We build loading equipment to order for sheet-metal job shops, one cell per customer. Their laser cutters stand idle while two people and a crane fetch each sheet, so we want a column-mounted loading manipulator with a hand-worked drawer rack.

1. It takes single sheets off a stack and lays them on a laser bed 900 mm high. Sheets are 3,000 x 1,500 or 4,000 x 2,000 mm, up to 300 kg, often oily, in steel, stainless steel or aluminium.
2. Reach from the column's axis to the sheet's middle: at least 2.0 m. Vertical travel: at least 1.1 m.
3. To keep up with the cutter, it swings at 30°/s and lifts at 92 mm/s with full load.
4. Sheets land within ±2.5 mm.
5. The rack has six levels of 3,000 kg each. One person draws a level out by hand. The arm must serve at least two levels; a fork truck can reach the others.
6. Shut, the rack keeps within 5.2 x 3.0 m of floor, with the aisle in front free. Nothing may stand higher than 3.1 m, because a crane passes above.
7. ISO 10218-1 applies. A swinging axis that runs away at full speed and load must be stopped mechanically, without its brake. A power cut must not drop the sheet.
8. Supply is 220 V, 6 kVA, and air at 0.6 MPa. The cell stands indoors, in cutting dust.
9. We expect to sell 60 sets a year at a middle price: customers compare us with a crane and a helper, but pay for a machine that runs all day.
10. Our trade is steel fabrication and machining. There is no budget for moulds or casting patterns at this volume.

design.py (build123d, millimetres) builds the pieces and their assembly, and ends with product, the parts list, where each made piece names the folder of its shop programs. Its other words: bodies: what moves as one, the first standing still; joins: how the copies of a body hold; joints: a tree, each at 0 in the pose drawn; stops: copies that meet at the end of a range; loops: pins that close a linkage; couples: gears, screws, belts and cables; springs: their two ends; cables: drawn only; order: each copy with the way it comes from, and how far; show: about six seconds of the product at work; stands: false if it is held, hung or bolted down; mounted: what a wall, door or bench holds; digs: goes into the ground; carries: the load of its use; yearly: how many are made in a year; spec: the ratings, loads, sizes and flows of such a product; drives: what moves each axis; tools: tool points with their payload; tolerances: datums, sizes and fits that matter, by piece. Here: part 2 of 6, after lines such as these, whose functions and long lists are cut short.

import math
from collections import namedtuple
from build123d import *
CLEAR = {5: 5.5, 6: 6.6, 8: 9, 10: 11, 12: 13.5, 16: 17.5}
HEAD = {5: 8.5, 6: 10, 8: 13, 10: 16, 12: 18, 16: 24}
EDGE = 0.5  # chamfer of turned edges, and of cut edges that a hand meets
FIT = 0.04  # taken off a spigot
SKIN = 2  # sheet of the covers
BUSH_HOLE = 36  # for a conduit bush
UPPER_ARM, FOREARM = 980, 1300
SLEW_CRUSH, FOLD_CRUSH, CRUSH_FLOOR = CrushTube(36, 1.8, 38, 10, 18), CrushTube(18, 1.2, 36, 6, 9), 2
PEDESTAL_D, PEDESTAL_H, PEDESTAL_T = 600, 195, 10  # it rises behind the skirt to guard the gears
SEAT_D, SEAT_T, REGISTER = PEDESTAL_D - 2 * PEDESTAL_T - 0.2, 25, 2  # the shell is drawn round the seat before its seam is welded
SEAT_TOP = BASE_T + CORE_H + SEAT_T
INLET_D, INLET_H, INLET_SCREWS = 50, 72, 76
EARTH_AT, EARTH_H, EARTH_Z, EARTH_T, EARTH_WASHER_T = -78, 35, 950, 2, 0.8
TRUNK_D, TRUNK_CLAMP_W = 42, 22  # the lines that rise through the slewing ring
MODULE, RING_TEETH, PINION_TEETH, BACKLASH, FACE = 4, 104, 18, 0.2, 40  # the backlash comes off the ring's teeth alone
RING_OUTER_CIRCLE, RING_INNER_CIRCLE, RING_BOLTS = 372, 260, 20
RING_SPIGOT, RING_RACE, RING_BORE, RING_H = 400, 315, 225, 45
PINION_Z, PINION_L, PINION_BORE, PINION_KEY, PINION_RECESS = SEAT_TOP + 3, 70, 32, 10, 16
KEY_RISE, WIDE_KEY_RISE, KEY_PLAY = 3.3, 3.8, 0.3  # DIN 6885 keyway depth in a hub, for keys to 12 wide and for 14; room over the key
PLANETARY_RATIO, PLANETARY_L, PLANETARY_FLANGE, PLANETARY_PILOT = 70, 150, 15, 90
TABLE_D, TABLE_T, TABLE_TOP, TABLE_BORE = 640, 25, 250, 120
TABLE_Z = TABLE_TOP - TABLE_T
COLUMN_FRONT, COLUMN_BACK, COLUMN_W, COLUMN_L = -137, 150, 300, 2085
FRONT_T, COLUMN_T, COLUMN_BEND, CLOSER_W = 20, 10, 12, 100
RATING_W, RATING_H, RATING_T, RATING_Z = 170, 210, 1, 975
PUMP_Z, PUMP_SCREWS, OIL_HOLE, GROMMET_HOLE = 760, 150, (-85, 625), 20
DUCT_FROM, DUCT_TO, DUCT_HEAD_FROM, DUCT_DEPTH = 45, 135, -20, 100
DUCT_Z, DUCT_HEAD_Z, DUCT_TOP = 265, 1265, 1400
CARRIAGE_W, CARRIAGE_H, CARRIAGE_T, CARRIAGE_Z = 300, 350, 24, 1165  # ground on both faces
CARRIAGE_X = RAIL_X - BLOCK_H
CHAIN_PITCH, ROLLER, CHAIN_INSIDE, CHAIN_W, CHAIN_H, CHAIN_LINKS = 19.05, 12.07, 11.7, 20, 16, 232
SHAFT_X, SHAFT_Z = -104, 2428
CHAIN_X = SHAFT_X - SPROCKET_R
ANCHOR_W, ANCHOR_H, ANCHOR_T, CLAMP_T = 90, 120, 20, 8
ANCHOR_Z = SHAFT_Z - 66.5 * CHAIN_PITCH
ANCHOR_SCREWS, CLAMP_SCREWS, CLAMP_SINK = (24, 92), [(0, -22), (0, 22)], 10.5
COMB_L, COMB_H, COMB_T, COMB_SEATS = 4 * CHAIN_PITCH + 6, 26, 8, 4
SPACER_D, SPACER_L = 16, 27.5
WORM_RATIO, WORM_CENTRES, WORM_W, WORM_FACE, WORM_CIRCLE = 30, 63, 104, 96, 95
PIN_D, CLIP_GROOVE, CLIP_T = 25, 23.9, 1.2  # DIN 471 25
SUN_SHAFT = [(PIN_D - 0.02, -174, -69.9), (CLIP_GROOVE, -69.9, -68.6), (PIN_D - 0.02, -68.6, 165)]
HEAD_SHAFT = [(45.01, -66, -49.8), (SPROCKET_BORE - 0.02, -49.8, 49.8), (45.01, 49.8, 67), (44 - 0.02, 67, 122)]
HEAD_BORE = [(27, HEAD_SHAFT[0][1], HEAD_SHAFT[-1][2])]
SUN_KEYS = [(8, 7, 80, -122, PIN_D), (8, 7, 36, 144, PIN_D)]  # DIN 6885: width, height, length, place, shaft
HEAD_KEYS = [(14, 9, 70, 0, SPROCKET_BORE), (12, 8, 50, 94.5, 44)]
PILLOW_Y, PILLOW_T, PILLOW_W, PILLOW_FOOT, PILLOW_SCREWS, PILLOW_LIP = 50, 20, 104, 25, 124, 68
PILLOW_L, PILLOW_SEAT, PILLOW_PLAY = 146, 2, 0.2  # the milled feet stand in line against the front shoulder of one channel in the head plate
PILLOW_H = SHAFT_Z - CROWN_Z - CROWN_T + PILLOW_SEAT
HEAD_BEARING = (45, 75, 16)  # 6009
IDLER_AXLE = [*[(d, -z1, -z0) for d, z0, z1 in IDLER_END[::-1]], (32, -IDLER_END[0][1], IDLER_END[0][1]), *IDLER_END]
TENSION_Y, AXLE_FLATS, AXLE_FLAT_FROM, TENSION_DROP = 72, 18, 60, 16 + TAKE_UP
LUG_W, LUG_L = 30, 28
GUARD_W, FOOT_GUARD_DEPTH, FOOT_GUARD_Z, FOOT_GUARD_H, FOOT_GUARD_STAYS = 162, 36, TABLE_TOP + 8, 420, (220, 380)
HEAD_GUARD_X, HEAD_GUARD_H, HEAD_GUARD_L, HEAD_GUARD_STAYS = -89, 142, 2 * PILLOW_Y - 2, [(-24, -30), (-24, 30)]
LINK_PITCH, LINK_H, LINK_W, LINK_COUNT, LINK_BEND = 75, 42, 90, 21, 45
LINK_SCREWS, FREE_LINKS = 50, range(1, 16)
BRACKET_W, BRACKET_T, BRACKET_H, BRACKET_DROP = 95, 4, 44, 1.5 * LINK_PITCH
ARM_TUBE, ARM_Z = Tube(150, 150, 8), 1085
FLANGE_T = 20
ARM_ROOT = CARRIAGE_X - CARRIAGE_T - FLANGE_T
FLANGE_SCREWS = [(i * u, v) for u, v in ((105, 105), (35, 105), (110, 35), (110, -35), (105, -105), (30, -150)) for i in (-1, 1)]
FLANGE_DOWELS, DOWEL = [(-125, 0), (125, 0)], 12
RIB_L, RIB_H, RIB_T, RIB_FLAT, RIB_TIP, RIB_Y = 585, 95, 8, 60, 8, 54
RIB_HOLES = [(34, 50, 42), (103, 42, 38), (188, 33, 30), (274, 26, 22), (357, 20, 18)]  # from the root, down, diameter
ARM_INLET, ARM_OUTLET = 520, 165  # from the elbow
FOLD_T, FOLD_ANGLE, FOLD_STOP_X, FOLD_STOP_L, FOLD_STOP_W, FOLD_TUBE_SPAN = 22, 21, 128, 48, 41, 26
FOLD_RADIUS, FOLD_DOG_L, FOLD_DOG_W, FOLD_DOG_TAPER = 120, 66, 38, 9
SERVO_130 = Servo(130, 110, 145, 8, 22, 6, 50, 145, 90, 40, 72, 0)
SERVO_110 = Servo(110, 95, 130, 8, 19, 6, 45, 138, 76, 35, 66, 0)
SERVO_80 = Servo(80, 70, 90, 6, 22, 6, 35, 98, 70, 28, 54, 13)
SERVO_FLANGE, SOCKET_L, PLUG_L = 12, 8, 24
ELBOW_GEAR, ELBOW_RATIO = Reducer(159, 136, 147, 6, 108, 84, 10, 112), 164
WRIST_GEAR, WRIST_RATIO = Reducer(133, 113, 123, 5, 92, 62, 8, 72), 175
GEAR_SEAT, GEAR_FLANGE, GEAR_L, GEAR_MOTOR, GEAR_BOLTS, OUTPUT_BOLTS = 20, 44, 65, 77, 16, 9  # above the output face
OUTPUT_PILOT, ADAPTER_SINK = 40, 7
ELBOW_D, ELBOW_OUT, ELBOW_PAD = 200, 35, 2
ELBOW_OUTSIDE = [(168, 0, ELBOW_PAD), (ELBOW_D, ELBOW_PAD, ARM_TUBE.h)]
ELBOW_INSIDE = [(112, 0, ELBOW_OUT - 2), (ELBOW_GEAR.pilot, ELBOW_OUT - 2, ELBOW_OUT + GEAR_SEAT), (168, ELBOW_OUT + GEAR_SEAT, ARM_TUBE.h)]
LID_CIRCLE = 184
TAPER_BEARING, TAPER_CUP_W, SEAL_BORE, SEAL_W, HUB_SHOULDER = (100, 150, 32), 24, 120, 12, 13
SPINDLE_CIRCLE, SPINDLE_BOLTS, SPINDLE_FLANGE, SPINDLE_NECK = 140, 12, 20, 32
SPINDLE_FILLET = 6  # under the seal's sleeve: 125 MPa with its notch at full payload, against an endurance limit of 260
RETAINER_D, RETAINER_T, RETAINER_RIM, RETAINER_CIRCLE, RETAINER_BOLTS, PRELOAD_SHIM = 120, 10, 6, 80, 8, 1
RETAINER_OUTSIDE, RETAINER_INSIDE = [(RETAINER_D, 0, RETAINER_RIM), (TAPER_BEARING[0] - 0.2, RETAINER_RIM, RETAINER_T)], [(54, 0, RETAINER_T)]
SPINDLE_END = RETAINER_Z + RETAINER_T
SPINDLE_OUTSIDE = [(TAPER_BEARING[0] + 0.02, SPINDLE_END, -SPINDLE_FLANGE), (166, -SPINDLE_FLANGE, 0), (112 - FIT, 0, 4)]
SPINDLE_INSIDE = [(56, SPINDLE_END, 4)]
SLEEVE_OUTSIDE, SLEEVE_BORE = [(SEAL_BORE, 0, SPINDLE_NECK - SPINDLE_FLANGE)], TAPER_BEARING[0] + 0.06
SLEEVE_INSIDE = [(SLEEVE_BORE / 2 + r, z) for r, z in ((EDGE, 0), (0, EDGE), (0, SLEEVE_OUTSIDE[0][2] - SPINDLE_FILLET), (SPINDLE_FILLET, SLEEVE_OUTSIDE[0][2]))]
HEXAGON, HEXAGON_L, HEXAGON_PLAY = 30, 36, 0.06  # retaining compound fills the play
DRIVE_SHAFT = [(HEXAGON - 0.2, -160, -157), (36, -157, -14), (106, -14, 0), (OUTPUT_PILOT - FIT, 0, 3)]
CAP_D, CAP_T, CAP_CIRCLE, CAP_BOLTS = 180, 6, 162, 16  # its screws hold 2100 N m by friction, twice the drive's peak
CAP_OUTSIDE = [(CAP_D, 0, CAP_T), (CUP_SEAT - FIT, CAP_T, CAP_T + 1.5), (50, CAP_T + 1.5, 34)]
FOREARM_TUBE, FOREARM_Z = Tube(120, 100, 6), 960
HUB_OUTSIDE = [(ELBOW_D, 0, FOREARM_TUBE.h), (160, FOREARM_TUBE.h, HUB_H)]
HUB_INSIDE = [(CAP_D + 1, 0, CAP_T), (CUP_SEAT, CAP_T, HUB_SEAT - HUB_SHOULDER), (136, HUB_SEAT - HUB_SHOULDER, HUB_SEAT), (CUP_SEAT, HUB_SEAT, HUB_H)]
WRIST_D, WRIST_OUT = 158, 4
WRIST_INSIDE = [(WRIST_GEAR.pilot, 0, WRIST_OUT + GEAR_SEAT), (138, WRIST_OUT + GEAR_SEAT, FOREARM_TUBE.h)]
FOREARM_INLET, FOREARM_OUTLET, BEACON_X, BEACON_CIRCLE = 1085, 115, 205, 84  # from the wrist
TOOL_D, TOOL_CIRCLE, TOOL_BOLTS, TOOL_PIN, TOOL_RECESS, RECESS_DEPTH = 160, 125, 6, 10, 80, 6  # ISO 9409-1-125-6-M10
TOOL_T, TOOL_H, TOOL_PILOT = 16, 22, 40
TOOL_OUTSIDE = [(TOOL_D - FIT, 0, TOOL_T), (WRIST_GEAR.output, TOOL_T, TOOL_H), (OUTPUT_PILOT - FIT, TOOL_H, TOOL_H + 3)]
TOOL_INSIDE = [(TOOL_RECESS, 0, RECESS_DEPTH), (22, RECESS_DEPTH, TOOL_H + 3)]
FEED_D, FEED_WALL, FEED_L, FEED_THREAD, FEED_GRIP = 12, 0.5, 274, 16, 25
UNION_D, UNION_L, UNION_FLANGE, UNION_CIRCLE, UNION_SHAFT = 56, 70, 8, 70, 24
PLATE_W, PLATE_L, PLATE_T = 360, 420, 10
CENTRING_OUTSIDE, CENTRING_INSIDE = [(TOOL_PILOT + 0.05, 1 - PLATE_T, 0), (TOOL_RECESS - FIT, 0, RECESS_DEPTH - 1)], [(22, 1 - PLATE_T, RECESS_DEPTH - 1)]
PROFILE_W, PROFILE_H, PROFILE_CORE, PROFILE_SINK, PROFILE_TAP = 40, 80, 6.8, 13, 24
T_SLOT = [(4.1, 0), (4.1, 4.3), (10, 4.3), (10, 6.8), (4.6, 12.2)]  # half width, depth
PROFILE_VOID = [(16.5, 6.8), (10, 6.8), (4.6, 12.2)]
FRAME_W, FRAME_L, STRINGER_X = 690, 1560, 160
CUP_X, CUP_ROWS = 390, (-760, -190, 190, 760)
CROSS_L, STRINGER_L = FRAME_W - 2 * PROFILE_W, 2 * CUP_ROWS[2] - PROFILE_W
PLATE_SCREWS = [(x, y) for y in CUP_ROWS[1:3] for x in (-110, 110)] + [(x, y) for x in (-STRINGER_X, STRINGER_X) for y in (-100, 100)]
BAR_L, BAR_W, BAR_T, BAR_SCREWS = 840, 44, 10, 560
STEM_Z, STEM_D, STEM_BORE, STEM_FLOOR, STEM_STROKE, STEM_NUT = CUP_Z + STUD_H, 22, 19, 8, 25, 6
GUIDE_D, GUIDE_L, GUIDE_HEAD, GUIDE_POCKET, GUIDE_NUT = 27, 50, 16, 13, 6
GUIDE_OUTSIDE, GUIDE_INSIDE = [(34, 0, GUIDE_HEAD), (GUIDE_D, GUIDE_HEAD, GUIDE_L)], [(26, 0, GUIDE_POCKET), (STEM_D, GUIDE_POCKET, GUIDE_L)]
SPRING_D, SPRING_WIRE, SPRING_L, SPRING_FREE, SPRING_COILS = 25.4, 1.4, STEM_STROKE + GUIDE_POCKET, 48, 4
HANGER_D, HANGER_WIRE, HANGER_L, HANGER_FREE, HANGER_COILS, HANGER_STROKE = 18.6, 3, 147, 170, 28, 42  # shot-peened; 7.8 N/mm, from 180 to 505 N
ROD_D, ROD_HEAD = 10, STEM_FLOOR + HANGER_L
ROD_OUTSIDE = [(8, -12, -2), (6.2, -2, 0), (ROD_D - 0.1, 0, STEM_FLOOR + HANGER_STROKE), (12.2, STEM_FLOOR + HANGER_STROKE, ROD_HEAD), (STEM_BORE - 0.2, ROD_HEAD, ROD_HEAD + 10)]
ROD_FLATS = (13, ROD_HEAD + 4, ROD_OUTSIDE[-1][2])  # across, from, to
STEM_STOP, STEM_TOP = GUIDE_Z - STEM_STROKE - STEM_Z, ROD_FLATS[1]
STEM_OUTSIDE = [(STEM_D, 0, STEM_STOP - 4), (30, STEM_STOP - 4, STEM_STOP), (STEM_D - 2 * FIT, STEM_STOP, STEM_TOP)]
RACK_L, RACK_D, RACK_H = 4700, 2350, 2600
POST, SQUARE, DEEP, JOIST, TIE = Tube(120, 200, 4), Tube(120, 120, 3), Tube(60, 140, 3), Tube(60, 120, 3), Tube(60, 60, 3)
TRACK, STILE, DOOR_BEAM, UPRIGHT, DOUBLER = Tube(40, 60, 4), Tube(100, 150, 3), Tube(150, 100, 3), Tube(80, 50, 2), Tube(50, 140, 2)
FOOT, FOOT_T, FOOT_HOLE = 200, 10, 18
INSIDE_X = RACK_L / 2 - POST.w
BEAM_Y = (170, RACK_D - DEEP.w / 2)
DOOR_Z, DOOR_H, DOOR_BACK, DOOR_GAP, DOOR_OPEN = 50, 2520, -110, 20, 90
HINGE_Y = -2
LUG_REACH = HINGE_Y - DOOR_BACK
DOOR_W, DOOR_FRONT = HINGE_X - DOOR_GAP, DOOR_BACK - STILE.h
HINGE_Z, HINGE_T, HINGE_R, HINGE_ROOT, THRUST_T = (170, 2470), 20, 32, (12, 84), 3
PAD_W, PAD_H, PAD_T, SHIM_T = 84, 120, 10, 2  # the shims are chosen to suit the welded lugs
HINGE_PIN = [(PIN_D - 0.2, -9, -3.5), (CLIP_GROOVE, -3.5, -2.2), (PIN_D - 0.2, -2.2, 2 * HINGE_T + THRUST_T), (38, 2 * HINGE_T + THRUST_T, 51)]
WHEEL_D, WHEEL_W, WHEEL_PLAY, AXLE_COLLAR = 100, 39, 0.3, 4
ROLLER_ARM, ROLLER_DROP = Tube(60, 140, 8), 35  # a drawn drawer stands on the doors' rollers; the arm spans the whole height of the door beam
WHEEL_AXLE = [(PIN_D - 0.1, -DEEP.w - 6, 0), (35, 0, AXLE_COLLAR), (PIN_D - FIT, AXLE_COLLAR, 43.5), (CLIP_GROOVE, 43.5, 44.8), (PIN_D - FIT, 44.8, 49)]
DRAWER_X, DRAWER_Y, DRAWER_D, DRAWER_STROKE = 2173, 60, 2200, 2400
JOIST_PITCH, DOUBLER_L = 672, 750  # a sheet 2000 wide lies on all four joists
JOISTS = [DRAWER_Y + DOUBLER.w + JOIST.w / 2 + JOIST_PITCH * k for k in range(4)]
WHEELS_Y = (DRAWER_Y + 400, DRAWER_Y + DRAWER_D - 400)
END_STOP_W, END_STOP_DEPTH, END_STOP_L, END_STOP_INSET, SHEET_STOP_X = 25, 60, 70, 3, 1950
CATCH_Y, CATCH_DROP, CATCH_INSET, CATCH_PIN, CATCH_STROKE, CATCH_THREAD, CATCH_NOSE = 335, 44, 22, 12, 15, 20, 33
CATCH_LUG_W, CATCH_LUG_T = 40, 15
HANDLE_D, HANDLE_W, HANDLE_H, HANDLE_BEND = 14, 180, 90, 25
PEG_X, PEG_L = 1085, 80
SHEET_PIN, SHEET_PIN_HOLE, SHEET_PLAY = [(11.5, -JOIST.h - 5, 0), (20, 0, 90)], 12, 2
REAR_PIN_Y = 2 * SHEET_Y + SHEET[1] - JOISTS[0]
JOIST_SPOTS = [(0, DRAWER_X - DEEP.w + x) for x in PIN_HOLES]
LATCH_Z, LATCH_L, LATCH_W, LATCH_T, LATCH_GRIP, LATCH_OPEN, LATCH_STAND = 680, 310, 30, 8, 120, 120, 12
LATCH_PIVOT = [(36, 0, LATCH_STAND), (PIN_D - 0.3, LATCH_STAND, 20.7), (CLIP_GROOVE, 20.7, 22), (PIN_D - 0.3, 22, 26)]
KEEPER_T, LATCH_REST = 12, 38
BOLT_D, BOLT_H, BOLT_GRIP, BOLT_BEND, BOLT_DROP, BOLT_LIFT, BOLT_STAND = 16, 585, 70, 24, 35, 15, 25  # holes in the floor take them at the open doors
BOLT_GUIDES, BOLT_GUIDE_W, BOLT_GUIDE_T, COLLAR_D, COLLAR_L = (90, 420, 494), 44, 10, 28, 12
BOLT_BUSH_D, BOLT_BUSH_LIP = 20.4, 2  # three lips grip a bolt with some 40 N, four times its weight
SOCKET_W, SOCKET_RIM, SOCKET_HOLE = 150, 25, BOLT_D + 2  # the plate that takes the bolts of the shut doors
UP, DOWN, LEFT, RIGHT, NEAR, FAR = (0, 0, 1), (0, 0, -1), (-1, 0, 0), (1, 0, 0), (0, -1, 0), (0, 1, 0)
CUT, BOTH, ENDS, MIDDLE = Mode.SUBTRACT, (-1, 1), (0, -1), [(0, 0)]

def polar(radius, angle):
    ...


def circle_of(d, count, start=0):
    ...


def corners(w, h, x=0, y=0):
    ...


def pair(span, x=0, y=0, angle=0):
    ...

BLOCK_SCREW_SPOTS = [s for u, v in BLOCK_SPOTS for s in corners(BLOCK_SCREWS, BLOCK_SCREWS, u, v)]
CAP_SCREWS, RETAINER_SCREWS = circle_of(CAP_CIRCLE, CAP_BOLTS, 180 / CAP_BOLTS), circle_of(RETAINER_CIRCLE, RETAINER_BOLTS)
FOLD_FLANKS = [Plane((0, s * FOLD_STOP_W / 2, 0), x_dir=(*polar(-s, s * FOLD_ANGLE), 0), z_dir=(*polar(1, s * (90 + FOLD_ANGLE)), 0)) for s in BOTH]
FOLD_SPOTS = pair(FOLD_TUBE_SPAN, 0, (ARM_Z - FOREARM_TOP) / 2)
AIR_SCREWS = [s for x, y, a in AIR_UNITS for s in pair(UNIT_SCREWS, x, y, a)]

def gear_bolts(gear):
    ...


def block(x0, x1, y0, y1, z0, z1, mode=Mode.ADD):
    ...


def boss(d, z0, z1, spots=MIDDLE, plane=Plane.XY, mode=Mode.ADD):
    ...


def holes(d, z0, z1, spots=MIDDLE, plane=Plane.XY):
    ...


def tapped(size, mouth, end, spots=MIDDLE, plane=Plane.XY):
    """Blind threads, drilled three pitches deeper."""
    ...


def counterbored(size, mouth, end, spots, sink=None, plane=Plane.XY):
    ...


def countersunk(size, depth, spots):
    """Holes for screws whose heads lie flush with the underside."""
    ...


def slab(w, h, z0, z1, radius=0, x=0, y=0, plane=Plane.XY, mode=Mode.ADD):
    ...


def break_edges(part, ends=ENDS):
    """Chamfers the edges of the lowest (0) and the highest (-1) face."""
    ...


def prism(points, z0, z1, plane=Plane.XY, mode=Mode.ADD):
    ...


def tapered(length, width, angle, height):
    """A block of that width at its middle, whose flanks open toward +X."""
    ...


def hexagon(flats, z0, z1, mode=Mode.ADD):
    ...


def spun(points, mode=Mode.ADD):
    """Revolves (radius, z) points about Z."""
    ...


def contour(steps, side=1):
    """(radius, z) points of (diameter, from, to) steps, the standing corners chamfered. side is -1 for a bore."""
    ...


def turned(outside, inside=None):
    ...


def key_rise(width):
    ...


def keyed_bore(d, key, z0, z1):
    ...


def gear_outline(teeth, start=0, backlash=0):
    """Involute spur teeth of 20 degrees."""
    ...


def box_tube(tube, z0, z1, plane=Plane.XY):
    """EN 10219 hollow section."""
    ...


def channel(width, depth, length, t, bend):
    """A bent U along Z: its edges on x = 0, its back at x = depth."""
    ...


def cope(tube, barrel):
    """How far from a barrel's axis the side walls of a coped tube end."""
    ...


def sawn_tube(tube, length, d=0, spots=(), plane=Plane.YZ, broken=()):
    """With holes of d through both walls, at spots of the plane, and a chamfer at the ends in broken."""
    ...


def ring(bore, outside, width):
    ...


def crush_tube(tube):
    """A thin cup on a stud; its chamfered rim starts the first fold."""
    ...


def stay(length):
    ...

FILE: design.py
def make_rating_plate():
    with BuildPart() as p:
        slab(RATING_W, RATING_H, 0, RATING_T, 5)
        break_edges(p, [-1])
    return p.part


def duct(x0, z0, z1, broken=()):
    with BuildPart() as p:
        channel(DUCT_TO - x0, DUCT_DEPTH, z1 - z0, SKIN, SKIN)
        if broken:
            break_edges(p, broken)
    return p.part


def make_cable_duct():
    return duct(DUCT_FROM, DUCT_Z, DUCT_HEAD_Z - 1, broken=ENDS)


def make_duct_head():
    return duct(DUCT_HEAD_FROM, DUCT_HEAD_Z, DUCT_TOP)


def make_duct_lid():
    with BuildPart() as p:
        slab(DUCT_TO - DUCT_HEAD_FROM, DUCT_DEPTH, 0, SKIN)
        fillet(p.edges().filter_by(Axis.Z).group_by(Axis.Y)[0], 2 * SKIN)
    return p.part


def make_duct_stay():
    with BuildPart() as p:
        boss(20, 0, DUCT_DEPTH - SKIN)
        tapped(8, 0, 18)
    return p.part


def make_fixed_chain_bracket():
    with BuildPart() as p:
        block(-LINK_W / 2, BRACKET_W - LINK_W / 2, -BRACKET_H / 2, BRACKET_H / 2, 0, BRACKET_T)
        holes(CLEAR[6], 0, BRACKET_T, pair(LINK_SCREWS))
    return p.part


# Lift drive


def make_bearing_block():
    with BuildPart() as p:
        slab(PILLOW_W, PILLOW_H + PILLOW_W / 2, 0, PILLOW_T, 10, y=(PILLOW_W / 2 - PILLOW_H) / 2)
        slab(PILLOW_L, PILLOW_FOOT, 0, PILLOW_T, y=PILLOW_FOOT / 2 - PILLOW_H)
        holes(PILLOW_LIP, 0, PILLOW_T)
        holes(HEAD_BEARING[1], PILLOW_T - HEAD_BEARING[2], PILLOW_T)
        chamfer([e for e in p.edges().filter_by(GeomType.CIRCLE).group_by(Axis.Z)[-1] if abs(2 * e.radius - HEAD_BEARING[1]) < 0.1], EDGE)
        counterbored(8, PILLOW_T, 0, circle_of(WORM_CIRCLE, 4, 45))
        holes(CLEAR[10], 0, PILLOW_H, pair(PILLOW_SCREWS, 0, PILLOW_T / 2), Plane.XZ)
    return p.part


def key_floor(key):
    """Distance of a keyway's floor from the shaft's axis."""
    width, height, _, _, shaft = key
    return shaft / 2 + key_rise(width) - KEY_PLAY - height


def keyed_shaft(keys, outside, inside=None):
    with BuildPart() as p:
        turned(outside, inside)
        for key in keys:
            width, height, length, place, _ = key
            with BuildSketch(Plane.YZ.offset(key_floor(key))):
                with Locations((0, place)):
                    SlotOverall(length, width, rotation=90)
            extrude(amount=height, mode=CUT)
    return p.part


def make_head_shaft():
    return keyed_shaft(HEAD_KEYS, HEAD_SHAFT, HEAD_BORE)


def make_sun_shaft():
    return keyed_shaft(SUN_KEYS, SUN_SHAFT)


def make_idler_axle():
    end = IDLER_AXLE[-1][2]
    with BuildPart() as p:
        turned(IDLER_AXLE)
        for side, way in corners(2, 2):
            block(side * AXLE_FLATS / 2, side * 20, -20, 20, way * AXLE_FLAT_FROM, way * end, CUT)
        holes(CLEAR[8], -20, 20, pair(2 * TENSION_Y, angle=90), Plane.YZ)
    return p.part


def make_tension_lug():
    with BuildPart() as p:
        slab(LUG_W, LUG_W, 0, LUG_L)
        holes(8, -LUG_W, LUG_W, [(0, SHAFT_X - COLUMN_FRONT - FRONT_T)], Plane.XZ)
    return p.part


def guard(depth, length, spots, broken=()):
    with BuildPart() as p:
        channel(GUARD_W, depth, length, SKIN, SKIN)
        if broken:
            break_edges(p, broken)
        holes(CLEAR[8], 0, depth, spots, Plane.YZ)
    return p.part


def make_foot_guard():
    return guard(FOOT_GUARD_DEPTH, FOOT_GUARD_H, [(0, z) for z in FOOT_GUARD_STAYS], broken=ENDS)


def make_head_guard():
    return guard(HEAD_GUARD_H, HEAD_GUARD_L, [(x - HEAD_GUARD_X, y + HEAD_GUARD_L / 2) for x, y in HEAD_GUARD_STAYS])


def make_foot_guard_stay():
    return stay(FOOT_GUARD_DEPTH - SKIN)


def make_head_guard_stay():
    return stay(HEAD_GUARD_H - SKIN)


def make_chain_anchor():
    with BuildPart() as p:
        slab(ANCHOR_W, ANCHOR_H, 0, ANCHOR_T)
        holes(10, 0, ANCHOR_T, corners(*ANCHOR_SCREWS))
        counterbored(8, ANCHOR_T, 0, CLAMP_SCREWS, CLAMP_SINK)
    return p.part


def make_chain_comb():
    seats = [(CHAIN_PITCH * (k - (COMB_SEATS - 1) / 2), CHAIN_X - CARRIAGE_X - ANCHOR_T) for k in range(COMB_SEATS)]
    with BuildPart() as p:
        block(-COMB_L / 2, COMB_L / 2, 0, COMB_H, 0, COMB_T)
        holes(ROLLER + 0.1, 0, COMB_T, seats)
        for x, y in seats:
            slab(ROLLER + 0.1, COMB_H, 0, COMB_T, x=x, y=y + COMB_H / 2, mode=CUT)
    return p.part


def make_chain_keeper():
    with BuildPart() as p:
        slab(ANCHOR_W, ANCHOR_H, 0, CLAMP_T, 5)
        holes(8, 0, CLAMP_T, CLAMP_SCREWS)
    return p.part


def make_keeper_spacer():
    return ring(10, SPACER_D, SPACER_L)


def make_carriage_plate():
    with BuildPart() as p:
        slab(CARRIAGE_W, CARRIAGE_H, 0, CARRIAGE_T, 6)
        break_edges(p, [0])
        counterbored(10, CARRIAGE_T, 0, BLOCK_SCREW_SPOTS)
        counterbored(10, CARRIAGE_T, 0, corners(*ANCHOR_SCREWS, 0, ANCHOR_Z - CARRIAGE_Z))
        holes(16, 0, CARRIAGE_T, FLANGE_SCREWS)
        holes(DOWEL, 0, CARRIAGE_T, FLANGE_DOWELS)
    return p.part


def make_moving_chain_bracket():
    with BuildPart() as p:
        block(LINK_W / 2 - BRACKET_W, LINK_W / 2, -BRACKET_DROP - BUSH_HOLE, BRACKET_H / 2, 0, BRACKET_T)
        holes(CLEAR[6], 0, BRACKET_T, pair(LINK_SCREWS))
        holes(BUSH_HOLE, 0, BRACKET_T, [(0, -BRACKET_DROP)])
    return p.part


# Link 1 and elbow


def make_root_flange():
    with BuildPart() as p:
        slab(CARRIAGE_W, CARRIAGE_H, 0, FLANGE_T, 6)
        break_edges(p, [-1])
        holes(CLEAR[16], 0, FLANGE_T, FLANGE_SCREWS)
        holes(DOWEL, 0, FLANGE_T, FLANGE_DOWELS)
    return p.part


def make_upper_arm_tube():
    with BuildPart() as p:
        box_tube(ARM_TUBE, cope(ARM_TUBE, ELBOW_D), UPPER_ARM + ARM_ROOT, Plane.YZ)
        holes(ELBOW_D, -ARM_TUBE.h, ARM_TUBE.h)
        holes(BUSH_HOLE, 0, -ARM_TUBE.h, [(ARM_INLET, 0)])
        holes(BUSH_HOLE, 0, ARM_TUBE.h, pair(60, ARM_OUTLET, 0, 90))
    return p.part


def make_arm_rib():
    with BuildPart() as p:
        prism([(0, 0), (RIB_L, 0), (RIB_L, RIB_TIP), (RIB_FLAT, RIB_H), (0, RIB_H)], 0, RIB_T)
        for x, y, d in RIB_HOLES:
            holes(d, 0, RIB_T, [(x, y)])
        break_edges(p)
    return p.part


def make_elbow_housing():
    seat = ELBOW_OUT + GEAR_SEAT
    with BuildPart() as p:
        turned(ELBOW_OUTSIDE, ELBOW_INSIDE)
        tapped(10, 0, 22, circle_of(SPINDLE_CIRCLE, SPINDLE_BOLTS))
        tapped(6, seat, seat - 13, gear_bolts(ELBOW_GEAR))
        tapped(6, ARM_TUBE.h, ARM_TUBE.h - 13, circle_of(LID_CIRCLE, 4, 45))
    return p.part


def make_elbow_spindle():
    with BuildPart() as p:
        turned(SPINDLE_OUTSIDE, SPINDLE_INSIDE)
        fillet(p.edges().filter_by(GeomType.CIRCLE).filter_by_position(Axis.Z, -SPINDLE_FLANGE - 0.1, 0.1 - SPINDLE_FLANGE).sort_by(SortBy.RADIUS)[0], SPINDLE_FILLET)
        counterbored(10, -SPINDLE_FLANGE, 0, circle_of(SPINDLE_CIRCLE, SPINDLE_BOLTS))
        tapped(8, SPINDLE_END, SPINDLE_END + 18, RETAINER_SCREWS)
    return p.part


def make_bearing_retainer():
    with BuildPart() as p:
        turned(RETAINER_OUTSIDE, RETAINER_INSIDE)
        countersunk(8, RETAINER_T, RETAINER_SCREWS)
    return p.part


def make_seal_sleeve():
    with BuildPart() as p:
        spun(contour(SLEEVE_OUTSIDE) + SLEEVE_INSIDE[::-1])
    return p.part


def make_elbow_shaft():
    (_, end, _), (d, _, flange) = DRIVE_SHAFT[:2]
    with BuildPart() as p:
        turned(DRIVE_SHAFT)
        with BuildSketch(Plane.XY.offset(end)):
            Circle(d)
            RegularPolygon((HEXAGON - HEXAGON_PLAY) / 2, 6, major_radius=False, mode=CUT)
        extrude(amount=HEXAGON_L, mode=CUT)
        holes(CLEAR[10], flange, 0, circle_of(ELBOW_GEAR.out_circle, OUTPUT_BOLTS))
    return p.part


def adapter_steps(gear, servo):
    top, back = GEAR_MOTOR - GEAR_FLANGE, GEAR_L - GEAR_FLANGE + 2
    return [(gear.flange + 3, 0, top)], [(gear.pilot, 0, 7), (gear.back + 4, 7, back), (servo.pilot, back, top)]


def motor_adapter(gear, servo):
    top = GEAR_MOTOR - GEAR_FLANGE
    with BuildPart() as p:
        turned(*adapter_steps(gear, servo))
        counterbored(gear.screw, top, 0, gear_bolts(gear), ADAPTER_SINK)
        tapped(servo.screw, top, top - 16, circle_of(servo.circle, 4, 45))
    return p.part


def make_elbow_adapter():
    return motor_adapter(ELBOW_GEAR, SERVO_110)


def make_elbow_lid():
    with BuildPart() as p:
        boss(ELBOW_D, 0, SKIN)
        slab(SERVO_110.size + 3, SERVO_110.size + 3, 0, SKIN, 6, mode=CUT)
        slab(2 * SOCKET_L + 6, 24, 0, SKIN, 3, x=SERVO_110.size / 2, mode=CUT)
        holes(7, 0, SKIN, circle_of(LID_CIRCLE, 4, 45))
    return p.part


def make_fold_stop():
    with BuildPart() as p:
        tapered(FOLD_STOP_L, FOLD_STOP_W, FOLD_ANGLE, FOLD_T)
        for flank in FOLD_FLANKS:
            tapped(FOLD_CRUSH.stud, 0, -FOLD_CRUSH.stud_length - 1.5, FOLD_SPOTS, flank)
    return p.part


def make_fold_dog():
    with BuildPart() as p:
        tapered(FOLD_DOG_L, FOLD_DOG_W, FOLD_DOG_TAPER, FOLD_T)
    return p.part


def make_fold_crush_tube():
    return crush_tube(FOLD_CRUSH)


# Link 2 and wrist


def make_elbow_hub():
    with BuildPart() as p:
        turned(HUB_OUTSIDE, HUB_INSIDE)
        tapped(6, CAP_T, CAP_T + 12, CAP_SCREWS)
    return p.part


def make_drive_cap():
    with BuildPart() as p:
        turned(CAP_OUTSIDE)
        hexagon(HEXAGON, 0, CAP_OUTSIDE[-1][2], CUT)
        countersunk(6, CAP_T, CAP_SCREWS)
        holes(6, 0, CAP_T, pair(CAP_CIRCLE))  # for two jacking screws
    return p.part


def make_forearm_tube():
    tube = FOREARM_TUBE
    with BuildPart() as p:
        box_tube(tube, cope(tube, WRIST_D), FOREARM - cope(tube, ELBOW_D), Plane.YZ)
        holes(WRIST_D, -tube.h, tube.h)
        holes(ELBOW_D, -tube.h, tube.h, [(FOREARM, 0)])
        holes(BUSH_HOLE, 0, tube.h, [(FOREARM_INLET, 0), (FOREARM_OUTLET, 0), (BEACON_X, 0)])
        holes(6, 0, tube.h, pair(BEACON_CIRCLE, BEACON_X))
    return p.part


def make_wrist_housing():
    with BuildPart() as p:
        turned([(WRIST_D, 0, FOREARM_TUBE.h)], WRIST_INSIDE)
        holes(5, 0, WRIST_OUT + GEAR_SEAT, gear_bolts(WRIST_GEAR))
    return p.part


def make_wrist_adapter():
    return motor_adapter(WRIST_GEAR, SERVO_80)


def make_tool_flange():
    with BuildPart() as p:
        turned(TOOL_OUTSIDE, TOOL_INSIDE)
        counterbored(8, RECESS_DEPTH, TOOL_H, circle_of(WRIST_GEAR.out_circle, OUTPUT_BOLTS))
        holes(10, 0, TOOL_T, circle_of(TOOL_CIRCLE, TOOL_BOLTS, 30))
        holes(TOOL_PIN, 0, TOOL_T, [(TOOL_CIRCLE / 2, 0)])
    return p.part


def make_feed_tube():
    return ring(FEED_D - 2 * FEED_WALL, FEED_D, FEED_L)


# Suction frame


def make_hub_plate():
    with BuildPart() as p:
        slab(PLATE_W, PLATE_L, 0, PLATE_T, 6)
        break_edges(p)
        holes(TOOL_PILOT, 0, PLATE_T)
        holes(TOOL_PIN + 0.1, 0, PLATE_T, [(TOOL_CIRCLE / 2, 0)])
        holes(CLEAR[10], 0, PLATE_T, circle_of(TOOL_CIRCLE, TOOL_BOLTS, 30))
        holes(CLEAR[8], 0, PLATE_T, PLATE_SCREWS)
        holes(CLEAR[6], 0, PLATE_T, AIR_SCREWS)
        holes(6, 0, PLATE_T, circle_of(UNION_CIRCLE, 3))
    return p.part


def make_centring_ring():
    with BuildPart() as p:
        turned(CENTRING_OUTSIDE, CENTRING_INSIDE)
    return p.part


def profile_outlines():
    """Outline and middle void of the slotted profile."""
    w, h = PROFILE_W / 2, PROFILE_H / 2
    slot = [(-u, v) for u, v in T_SLOT] + T_SLOT[::-1]
    half = [(w, 1.5 - h), *[(w - v, y + u) for y in (-w, w) for u, v in slot], (w, h - 1.5), (w - 1.5, h), *[(-u, h - v) for u, v in slot], (1.5 - w, h)]
    void = PROFILE_VOID + [(-x, y) for x, y in PROFILE_VOID[::-1]]
    return [points + [(-x, -y) for x, y in points] for points in (half, void)]


def profile(length, joints=(), tapped_ends=True):
    outline, void = profile_outlines()
    cores = pair(PROFILE_W, angle=90)
    with BuildPart() as p:
        prism(outline, -length / 2, length / 2)
        if tapped_ends:
            across = p.edges().filter_by(Axis.X).group_by(Axis.Y)
            chamfer(across[0] + across[-1], EDGE)
        prism(void, -length / 2, length / 2, mode=CUT)
        holes(PROFILE_CORE, -length / 2, length / 2, cores)
        for end in BOTH if tapped_ends else ():
            holes(8, end * length / 2, end * (length / 2 - PROFILE_TAP), cores)
        if joints:
            counterbored(8, PROFILE_W / 2, -PROFILE_W / 2, [(y, z) for z in joints for _, y in cores], PROFILE_SINK, Plane.YZ)
    return p.part


def make_side_profile():
    return profile(FRAME_L, CUP_ROWS, False)


def make_end_profile():
    return profile(CROSS_L)


def make_cross_profile():
    return profile(CROSS_L, (-STRINGER_X, STRINGER_X))


def make_stringer_profile():
    return profile(STRINGER_L)


def make_cup_bar():
    with BuildPart() as p:
        slab(BAR_L, BAR_W, 0, BAR_T, 5)
        break_edges(p)
        holes(GUIDE_D + 0.5, 0, BAR_T, pair(2 * CUP_X))
        holes(CLEAR[8], 0, BAR_T, pair(BAR_SCREWS))
    return p.part


def make_cup_stem():
    with BuildPart() as p:
        turned(STEM_OUTSIDE)
        holes(STEM_BORE, STEM_FLOOR, STEM_TOP)
        holes(ROD_D, 0, STEM_FLOOR)
    return p.part


def make_hanger_rod():
    across, z0, z1 = ROD_FLATS
    with BuildPart() as p:
        turned(ROD_OUTSIDE)
        for side in BOTH:
            block(side * across / 2, side * across, -across, across, z0, z1, CUT)
    return p.part


def make_hanger_spring():
    return ring(HANGER_D - 2 * HANGER_WIRE, HANGER_D, HANGER_L)


def make_stem_guide():
    with BuildPart() as p:
        turned(GUIDE_OUTSIDE, GUIDE_INSIDE)
    return p.part


def make_stem_spring():
    return ring(SPRING_D - 2 * SPRING_WIRE, SPRING_D, SPRING_L)

# Rack: section and length of each plain tube
RACK_TUBES = {
    "Corner post": (POST, RACK_H - FOOT_T),
    "Side beam": (SQUARE, RACK_D - 2 * POST.h),
    "Middle post": (SQUARE, RACK_H - FOOT_T - 2 * SQUARE.h),
    "Side track": (TRACK, RACK_D),
    "Top beam": (DEEP, RACK_L),
    "Sill": (JOIST, 2 * INSIDE_X),
    "Back post": (TIE, RACK_H - FOOT_T - JOIST.h),
    "Top tie": (TIE, BEAM_Y[1] - BEAM_Y[0] - DEEP.w),
    "Door stop": (TIE, BEAM_Y[0] - JOIST.w / 2 - DOOR_BACK),
    "Door stile": (STILE, DOOR_H),
    "Door beam": (DOOR_BEAM, DOOR_W - 2 * STILE.w),
    "Door mullion": (STILE, DOOR_H - 2 * DOOR_BEAM.h),
    "Door upright": (UPRIGHT, DOOR_H - 2 * DOOR_BEAM.h),
    "Door track": (TRACK, DOOR_W),
    "Drawer joist": (JOIST, 2 * (DRAWER_X - DEEP.w)),
    "Drawer tie": (JOIST, JOIST_PITCH - JOIST.w),
    "Drawer doubler": (DOUBLER, DOUBLER_L),
}


def make_corner_post():
    return sawn_tube(*RACK_TUBES["Corner post"], broken=ENDS)


def make_side_beam():
    return sawn_tube(*RACK_TUBES["Side beam"], broken=ENDS)


def make_middle_post():
    return sawn_tube(*RACK_TUBES["Middle post"], broken=ENDS)


def make_side_track():
    return sawn_tube(*RACK_TUBES["Side track"], CATCH_PIN + 2, [(TRACK.h / 2 - CATCH_DROP, CATCH_Y)], broken=ENDS)


def make_top_beam():
    return sawn_tube(*RACK_TUBES["Top beam"], broken=ENDS)


def make_sill():
    return sawn_tube(*RACK_TUBES["Sill"])


def make_back_post():
    return sawn_tube(*RACK_TUBES["Back post"], broken=ENDS)


def make_top_tie():
    return sawn_tube(*RACK_TUBES["Top tie"])


def make_door_stop():
    return sawn_tube(*RACK_TUBES["Door stop"])


def make_door_stile():
    return sawn_tube(*RACK_TUBES["Door stile"], broken=ENDS)


def make_door_beam():
    return sawn_tube(*RACK_TUBES["Door beam"], broken=ENDS)


def make_door_mullion():
    return sawn_tube(*RACK_TUBES["Door mullion"], broken=ENDS)


def make_door_upright():
    return sawn_tube(*RACK_TUBES["Door upright"])


def make_door_track():
    return sawn_tube(*RACK_TUBES["Door track"], CATCH_PIN + 2, [(TRACK.h / 2 - CATCH_DROP, DOOR_W - HINGE_Y + CATCH_Y - DRAWER_STROKE)], broken=ENDS)


def make_drawer_joist():
    with BuildPart() as p:
        add(sawn_tube(*RACK_TUBES["Drawer joist"], SHEET_PIN_HOLE, JOIST_SPOTS, Plane.XZ, ENDS))
        flats = p.faces().filter_by(Plane.XZ).sort_by(Axis.Y)
        chamfer([edge for end in ENDS for rim in flats[end].inner_wires() for edge in rim.edges()], EDGE)
    return p.part


def make_drawer_tie():
    return sawn_tube(*RACK_TUBES["Drawer tie"], SHEET_PIN_HOLE, [(0, REAR_PIN_Y - JOISTS[2] - JOIST.w / 2)], Plane.XZ, ENDS)


def make_drawer_doubler():
    return sawn_tube(*RACK_TUBES["Drawer doubler"], broken=[-1])


def make_drawer_side():
    with BuildPart() as p:
        box_tube(DEEP, 0, DRAWER_D)
        break_edges(p)
        holes(PIN_D, -DEEP.w, DEEP.w, [(0, y - DRAWER_Y) for y in WHEELS_Y], Plane.YZ)
    return p.part


def make_roller_arm():
    with BuildPart() as p:
        box_tube(ROLLER_ARM, 0, WHEEL_D)
        holes(PIN_D, -ROLLER_ARM.w, ROLLER_ARM.w, [(-ROLLER_DROP, WHEEL_D / 2 + 10)], Plane.YZ)
    return p.part


def tube_cap(tube):
    with BuildPart() as p:
        slab(tube.w - tube.wall, tube.h - tube.wall, 0, SKIN, 1.5 * tube.wall)
    return p.part


def make_stile_cap():
    return tube_cap(STILE)


def make_drawer_cap():
    return tube_cap(DEEP)


def make_post_cap():
    with BuildPart() as p:
        slab(POST.w - POST.wall, POST.h - DEEP.w - POST.wall, 0, SKIN, 1.5 * POST.wall)
    return p.part


def make_rack_foot():
    with BuildPart() as p:
        slab(FOOT, FOOT, 0, FOOT_T, 8)
        holes(FOOT_HOLE, 0, FOOT_T, [(-POST.w / 2, 0)])
    return p.part


def make_hinge_pad():
    with BuildPart() as p:
        slab(PAD_W, PAD_H, 0, PAD_T, 6)
    return p.part


def make_hinge_lug():
    with BuildPart() as p:
        boss(2 * HINGE_R, 0, HINGE_T)
        prism([polar(HINGE_R - 1, -65), *[(LUG_REACH - PAD_T, y) for y in HINGE_ROOT], polar(HINGE_R - 1, 110)], 0, HINGE_T)
        holes(PIN_D, 0, HINGE_T)
    return p.part


def make_hinge_pin():
    with BuildPart() as p:
        turned(HINGE_PIN)
    return p.part


def make_wheel_axle():
    with BuildPart() as p:
        turned(WHEEL_AXLE)
    return p.part


def make_end_stop():
    with BuildPart() as p:
        slab(END_STOP_W, END_STOP_DEPTH, 0, END_STOP_L)
        tapped(8, END_STOP_DEPTH / 2, END_STOP_DEPTH / 2 - 16, [(0, WHEEL_D / 2)], Plane.XZ)
    return p.part


def make_sheet_stop():
    with BuildPart() as p:
        slab(END_STOP_W, END_STOP_W, 0, END_STOP_L)
    return p.part


def make_sheet_pin():
    with BuildPart() as p:
        turned(SHEET_PIN)
    return p.part


def make_catch_lug():
    with BuildPart() as p:
        block(-CATCH_LUG_W / 2, CATCH_LUG_W / 2, -CATCH_LUG_W / 2, CATCH_DROP - (DEEP.h - WHEEL_D) / 2, 0, CATCH_LUG_T)
        fillet(p.edges().filter_by(Axis.Z).group_by(Axis.Y)[0], 10)
        holes(CATCH_THREAD, 0, CATCH_LUG_T)
    return p.part


def make_bolt_socket():
    with BuildPart() as p:
        block(-SOCKET_W / 2, SOCKET_W / 2, BOLT_Y - SOCKET_RIM, BEAM_Y[0] + JOIST.w, 0, FOOT_T)
        fillet(p.edges().filter_by(Axis.Z), 12)
        holes(SOCKET_HOLE, 0, FOOT_T, SOCKET_SPOTS)
        break_edges(p, [-1])
    return p.part


def bent_rod(d, radius, *points):
    """A rod that starts upward at its first (x, z) point."""
    with BuildPart() as p:
        with BuildLine(Plane.XZ):
            FilletPolyline(*points, radius=radius)
        with BuildSketch():
            with Locations((points[0][0], 0)):
                Circle(d / 2)
        sweep()
    return p.part


def make_drawer_handle():
    return bent_rod(HANDLE_D, HANDLE_BEND, (-HANDLE_W / 2, 0), (-HANDLE_W / 2, HANDLE_H), (HANDLE_W / 2, HANDLE_H), (HANDLE_W / 2, 0))


def make_drawer_peg():
    with BuildPart() as p:
        boss(HANDLE_D, 0, PEG_L)
    return p.part


def make_latch_bar():
    with BuildPart() as p:
        block(0, LATCH_L, -LATCH_W / 2, LATCH_W / 2, 0, LATCH_T)
        block(LATCH_L - LATCH_W, LATCH_L, -LATCH_GRIP, 0, 0, LATCH_T)
        fillet(p.edges().filter_by(Axis.Z), 8)
        boss(2 * PIN_D, 0, LATCH_T)
        break_edges(p)
        holes(PIN_D, 0, LATCH_T)
    return p.part


def make_latch_rest():
    with BuildPart() as p:
        boss(HANDLE_D, 0, LATCH_STAND + 2 * LATCH_T)
    return p.part


def make_latch_pivot():
    with BuildPart() as p:
        turned(LATCH_PIVOT)
    return p.part


def make_latch_keeper():
    with BuildPart() as p:
        block(0, LATCH_STAND + LATCH_T + 16, -20, LATCH_W, 0, KEEPER_T)
        block(LATCH_STAND - 1, LATCH_STAND + LATCH_T + 3, 0, LATCH_W, 0, KEEPER_T, CUT)
    return p.part


def make_drop_bolt():
    return bent_rod(BOLT_D, BOLT_BEND, (0, 0), (0, BOLT_H), (BOLT_GRIP, BOLT_H))


def make_bolt_guide():
    with BuildPart() as p:
        slab(BOLT_GUIDE_W, 2 * BOLT_STAND, 0, BOLT_GUIDE_T)
        fillet(p.edges().filter_by(Axis.Z).group_by(Axis.Y)[0], 12)
        holes(BOLT_BUSH_D - 0.4, 0, BOLT_GUIDE_T)
    return p.part


# Standard parts


def cap_screw(size, length):
    with BuildPart() as p:
        spun([(0, -length), (size / 2, -length), (size / 2, 0), (HEAD[size] / 2, 0), (HEAD[size] / 2, 0.9 * size), (0.44 * HEAD[size], size), (0, size)])
        hexagon(0.8 * size, 0.45 * size, size, CUT)
    return p.part


def button_screw(size, length):
    with BuildPart() as p:
        spun([(0, -length), (size / 2, -length), *[(r * size, z * size) for r, z in ((0.5, 0), (0.875, 0), (0.875, 0.08), (0.79, 0.22), (0.36, 0.55), (0, 0.55))]])
        hexagon(0.6 * size, 0.2 * size, size, CUT)
    return p.part


def countersunk_screw(size, length):
    with BuildPart() as p:
        spun([(0, -length), (size / 2, -length), (size / 2, -0.62 * size), (1.12 * size, 0), (0, 0)])
        hexagon(0.6 * size, -0.4 * size, 0, CUT)
    return p.part


def hexagon_screw(size, length, flats, head):
    with BuildPart() as p:
        hexagon(flats, 0, head)
        boss(size, -length, 0)
    return p.part


def nut(size, flats, height):
    with BuildPart() as p:
        hexagon(flats, 0, height)
        holes(size, 0, height)
    return p.part


def pin(d, length):
    with BuildPart() as p:
        turned([(d, min(0, length), max(0, length))])
    return p.part


def parallel_key(key):
    width, height, length, _, _ = key
    with BuildPart() as p:
        with BuildSketch(Plane.YZ):
            SlotOverall(length, width, rotation=90)
        extrude(amount=height)
    return p.part


def make_circlip():
    with BuildPart() as p:
        boss(31, 0, CLIP_T)
        holes(CLIP_GROOVE, 0, CLIP_T)
        block(0, 20, -1.5, 1.5, 0, CLIP_T, CUT)
    return p.part


def ball_race(sizes, inner):
    """One ring of a ball bearing; the row of balls goes with the inner one."""
    bore, outside, width = sizes
    middle, ball = (bore + outside) / 2, 0.3 * width
    with BuildPart() as p:
        turned([(middle - ball if inner else outside, 0, width)], [(bore if inner else middle + ball, 0, width)])
        with Locations((0, 0, width / 2)):
            Torus(middle / 2, ball + (0 if inner else 0.05), mode=Mode.ADD if inner else CUT)
    return p.part


def make_taper_cone():
    bore, _, width = TAPER_BEARING
    with BuildPart() as p:
        spun([(bore / 2, 0), (57, 0), (57, 2), (66.45, 2), (71.95, TAPER_CUP_W), (71, 28), (63, 29), (63, width), (bore / 2, width)])
    return p.part


def make_taper_cup():
    with BuildPart() as p:
        spun([(66, 0), (TAPER_BEARING[1] / 2, 0), (TAPER_BEARING[1] / 2, TAPER_CUP_W), (72, TAPER_CUP_W)])
    return p.part


def make_elbow_seal():
    outside = TAPER_BEARING[1] / 2
    with BuildPart() as p:
        spun([(outside, 0), (outside, SEAL_W), (SEAL_BORE / 2 + 2, SEAL_W), (SEAL_BORE / 2, 5), (SEAL_BORE / 2, 4), (SEAL_BORE / 2 + 2, 4), (SEAL_BORE / 2 + 4, SEAL_W - 2), (outside - 2, SEAL_W - 2), (outside - 2, 0)])
    return p.part


def make_slot_nut():
    with BuildPart() as p:
        slab(22, 13.5, -T_SLOT[1][1], -9.5)
        slab(22, 8.1, -1, -T_SLOT[1][1])
        holes(8, 0, -10)
    return p.part


def make_profile_cap():
    with BuildPart() as p:
        slab(PROFILE_W, PROFILE_H, 0, 4, 3)
        boss(PROFILE_CORE + 0.05, 0, -10, [(0, PROFILE_W / 2)])
        slab(2 * PROFILE_VOID[0][0], 2, 0, -10)
    return p.part


def buffer(d, length):
    with BuildPart() as p:
        boss(d, 0, length)
        fillet(p.edges().sort_by(Axis.Z)[-1], 3)
        boss(8, -12, 0)
    return p.part


def make_catch_body():
    with BuildPart() as p:
        boss(CATCH_THREAD, 0, CATCH_NOSE)
        hexagon(22, -10, 0)
        holes(CATCH_PIN + 0.06, -2, CATCH_NOSE)
        holes(8.06, -10, -2)
    return p.part


def make_catch_pin():
    with BuildPart() as p:
        turned([(33, -38, -28), (20, -28, -10), (8, -10, CATCH_STROKE - 2), (CATCH_PIN, CATCH_STROKE - 2, CATCH_NOSE + CATCH_STROKE)])
    return p.part


def make_conduit_bush():
    with BuildPart() as p:
        turned([(BUSH_HOLE, -10, 0), (44, 0, 4)], [(31, -10, 4)])
    return p.part


def make_earth_lug():
    with BuildPart() as p:
        boss(14, 0, EARTH_T)
        block(-4, 4, 0, 12, 0, EARTH_T)
        boss(8, -10, -24, [(0, 4.5)], Plane.XZ)
        holes(8.4, 0, EARTH_T)
    return p.part


def make_trunk_clamp():
    """Stands on the inside of the column's front, with its ring on the slew axis."""
    reach = -COLUMN_FRONT - FRONT_T
    with BuildPart() as p:
        boss(8, -9, 0)
        hexagon(13, 0, reach)
        boss(TRUNK_D + 10, -TRUNK_CLAMP_W / 2, TRUNK_CLAMP_W / 2, [(0, reach)], Plane.XZ)
        holes(TRUNK_D, -TRUNK_CLAMP_W, TRUNK_CLAMP_W, [(0, reach)], Plane.XZ)
    return p.part


def make_core_grommet():
    with BuildPart() as p:
        turned([(INLET_D, -PEDESTAL_T - 4, 0), (INLET_D + 6, 0, 3)], [(TRUNK_D + 2, -PEDESTAL_T - 4, 3)])
    return p.part


def make_bolt_collar():
    with BuildPart() as p:
        turned([(COLLAR_D, 0, COLLAR_L)], [(BOLT_D + FIT, 0, COLLAR_L)])
        holes(6, 0, COLLAR_D, [(0, COLLAR_L / 2)], Plane.XZ)
    return p.part


def make_bolt_bush():
    with BuildPart() as p:
        boss(BOLT_BUSH_D, -BOLT_GUIDE_T, 0)
        boss(BOLT_BUSH_D + 5, 0, BOLT_BUSH_LIP)
        holes(BOLT_D + 0.6, -BOLT_GUIDE_T, 0)
        holes(BOLT_D - 0.4, 0, BOLT_BUSH_LIP)
    return p.part


def make_pump_grommet():
    with BuildPart() as p:
        turned([(GROMMET_HOLE, -10, 0), (GROMMET_HOLE + 6, 0, 3)], [(14, -10, 3)])
    return p.part


def make_proximity_switch():
    with BuildPart() as p:
        boss(12, 0, 45)
        boss(9, 45, 55)
    return p.part


# Bought drive units


def make_slewing_ring_gear():
    with BuildPart() as p:
        extrude(Pos(0, 0, RING_H - FACE) * gear_outline(RING_TEETH, 180 / RING_TEETH, BACKLASH), FACE, dir=UP)
        boss(RING_SPIGOT - 0.1, 0, RING_H - FACE)
        holes(RING_RACE + 3, 0, RING_H)
        with Locations((0, 0, 27)):
            Torus(RING_RACE / 2, 10.05, mode=CUT)
        counterbored(16, RING_H, 0, circle_of(RING_OUTER_CIRCLE, RING_BOLTS))
    return p.part


def make_slewing_ring_inner():
    top = TABLE_Z - SEAT_TOP + 2 * REGISTER
    with BuildPart() as p:
        turned([(RING_RACE - 3.1, top - 50, top)], [(RING_BORE, top - 50, top)])
        with Locations((0, 0, 27)):
            Torus(RING_RACE / 2, 10)
        holes(CLEAR[16], 0, top, circle_of(RING_INNER_CIRCLE, RING_BOLTS))
    return p.part


def sockets(servo):
    """Where the power and the encoder socket stand: out from the axis, back from the flange."""
    return [(servo.size / 2, servo.body - 18), (servo.cap / 2, servo.body + servo.cap_length / 2)]


def servo_stator(servo):
    notch = servo.circle / 2 / math.sqrt(2) - HEAD[servo.screw] / 2 - 1.5
    with BuildPart() as p:
        slab(servo.size, servo.size, 0, servo.body, 8)
        for i, j in corners(2, 2):
            block(i * notch, i * servo.size, j * notch, j * servo.size, SERVO_FLANGE, servo.body, CUT)
        with Locations((0, 0, servo.body / 2 - 8)):
            with PolarLocations(servo.size / 2, 4):
                with GridLocations(1, notch / 2.5, 1, 4):
                    Box(4, 3, servo.body - 56, mode=CUT)
        boss(servo.pilot - FIT, -4, 0)
        turned([(servo.cap, servo.body - 1, servo.body + servo.cap_length)])
        for out, back in sockets(servo):
            boss(16, 0, out + SOCKET_L, [(0, back)], Plane.YZ)
        holes(CLEAR[servo.screw], 0, SERVO_FLANGE, circle_of(servo.circle, 4, 45))
        holes(servo.shaft + 3.1, -4, servo.body + 12)
        holes(servo.rotor + 1, 16, servo.body - 28)
        if servo.bore:
            holes(FEED_THREAD, servo.body, servo.body + servo.cap_length)
    return p.part


def servo_rotor(servo):
    with BuildPart() as p:
        turned([(servo.shaft, -servo.shaft_length, -4), (servo.shaft + 3, -4, 17), (servo.rotor, 17, servo.body - 29), (servo.shaft + 3, servo.body - 29, servo.body + 11)])
        block(0, servo.shaft / 2 + 2.5, -servo.key / 2, servo.key / 2, 3 - servo.shaft_length, -8)
        if servo.bore:
            holes(servo.bore, -servo.shaft_length, servo.body + 11)
    return p.part


def make_motor_plug():
    with BuildPart() as p:
        turned([(22, 0, 14), (16, 14, PLUG_L)])
        holes(16, 0, SOCKET_L + 2)
    return p.part


def make_planetary_case():
    servo = SERVO_130
    with BuildPart() as p:
        slab(servo.size, servo.size, 0, PLANETARY_FLANGE, 14)
        boss(PLANETARY_PILOT - FIT, -5, 0)
        boss(115, PLANETARY_FLANGE, PLANETARY_L - 20)
        slab(servo.size, servo.size, PLANETARY_L - 20, PLANETARY_L, 14)
        holes(CLEAR[8], 0, PLANETARY_FLANGE, circle_of(servo.circle, 4, 45))
        holes(8, PLANETARY_L - 20, PLANETARY_L, circle_of(servo.circle, 4, 45))
        for d, z0, z1 in ((45.1, -5, 40), (92, 40, 90), (42, 90, PLANETARY_L), (servo.pilot, PLANETARY_L - 5, PLANETARY_L)):
            holes(d, z0, z1)
    return p.part


def make_planetary_carrier():
    shoulder = PINION_Z + PINION_L - TABLE_TOP
    end = PINION_Z + PINION_RECESS + 1 - TABLE_TOP
    with BuildPart() as p:
        turned([(PINION_BORE - 0.02, end, shoulder), (45, shoulder, 40.5), (90, 40.5, 80)])
        block(0, PINION_BORE / 2 + 3, -PINION_KEY / 2, PINION_KEY / 2, end + 3, shoulder - 3)
        holes(10, end, end + 26)
    return p.part


def input_gear(servo, tip):
    """Keyed to a servo's shaft, whose flange lies at z = 0."""
    with BuildPart() as p:
        turned([(max(18, servo.bore + 9), -tip, -servo.shaft_length - 5), (servo.shaft + 14, -servo.shaft_length - 5, -6)])
        keyed_bore(servo.shaft, servo.key, -servo.shaft_length - 1, -6)
        if servo.bore:
            holes(servo.bore, -tip, 0)
    return p.part


def make_worm_case():
    servo, worm = SERVO_130, [(WORM_CENTRES, WORM_W / 2)]
    with BuildPart() as p:
        slab(144, 174, 0, WORM_W, 6, y=15)
        slab(130, 160, WORM_W - 8, WORM_W, 6, y=15, mode=CUT)
        boss(112, WORM_W - 8, WORM_W)
        boss(14, WORM_W - 8, WORM_W - 2, [(0, 78), *corners(108, 138, 0, 15)])
        holes(62, WORM_W - 5, WORM_W)
        holes(8, WORM_W - 14, WORM_W, circle_of(WORM_CIRCLE, 8))
        boss(PILLOW_LIP - FIT, -3, 0)
        holes(8, 0, 18, circle_of(WORM_CIRCLE, 4, 45))
        boss(76, 72, WORM_FACE, worm, Plane.YZ)
        slab(servo.size, servo.size, WORM_FACE - 15, WORM_FACE, 14, *worm[0], Plane.YZ)
        holes(8, WORM_FACE - 15, WORM_FACE, [(u + worm[0][0], v + worm[0][1]) for u, v in circle_of(servo.circle, 4, 45)], Plane.YZ)
        holes(servo.pilot, WORM_FACE - 5, WORM_FACE, worm, Plane.YZ)
        holes(37, -60, WORM_FACE, worm, Plane.YZ)
        holes(45.1, -3, WORM_W)
        holes(94, WORM_W / 2 - 15.2, WORM_W / 2 + 15.2)
    return p.part


def make_worm_wheel():
    with BuildPart() as p:
        turned([(45, 0, WORM_W / 2 - 15), (89, WORM_W / 2 - 15, WORM_W / 2 + 15), (45, WORM_W / 2 + 15, WORM_W)])
        keyed_bore(PIN_D, SUN_KEYS[0][0], 0, WORM_W)
    return p.part
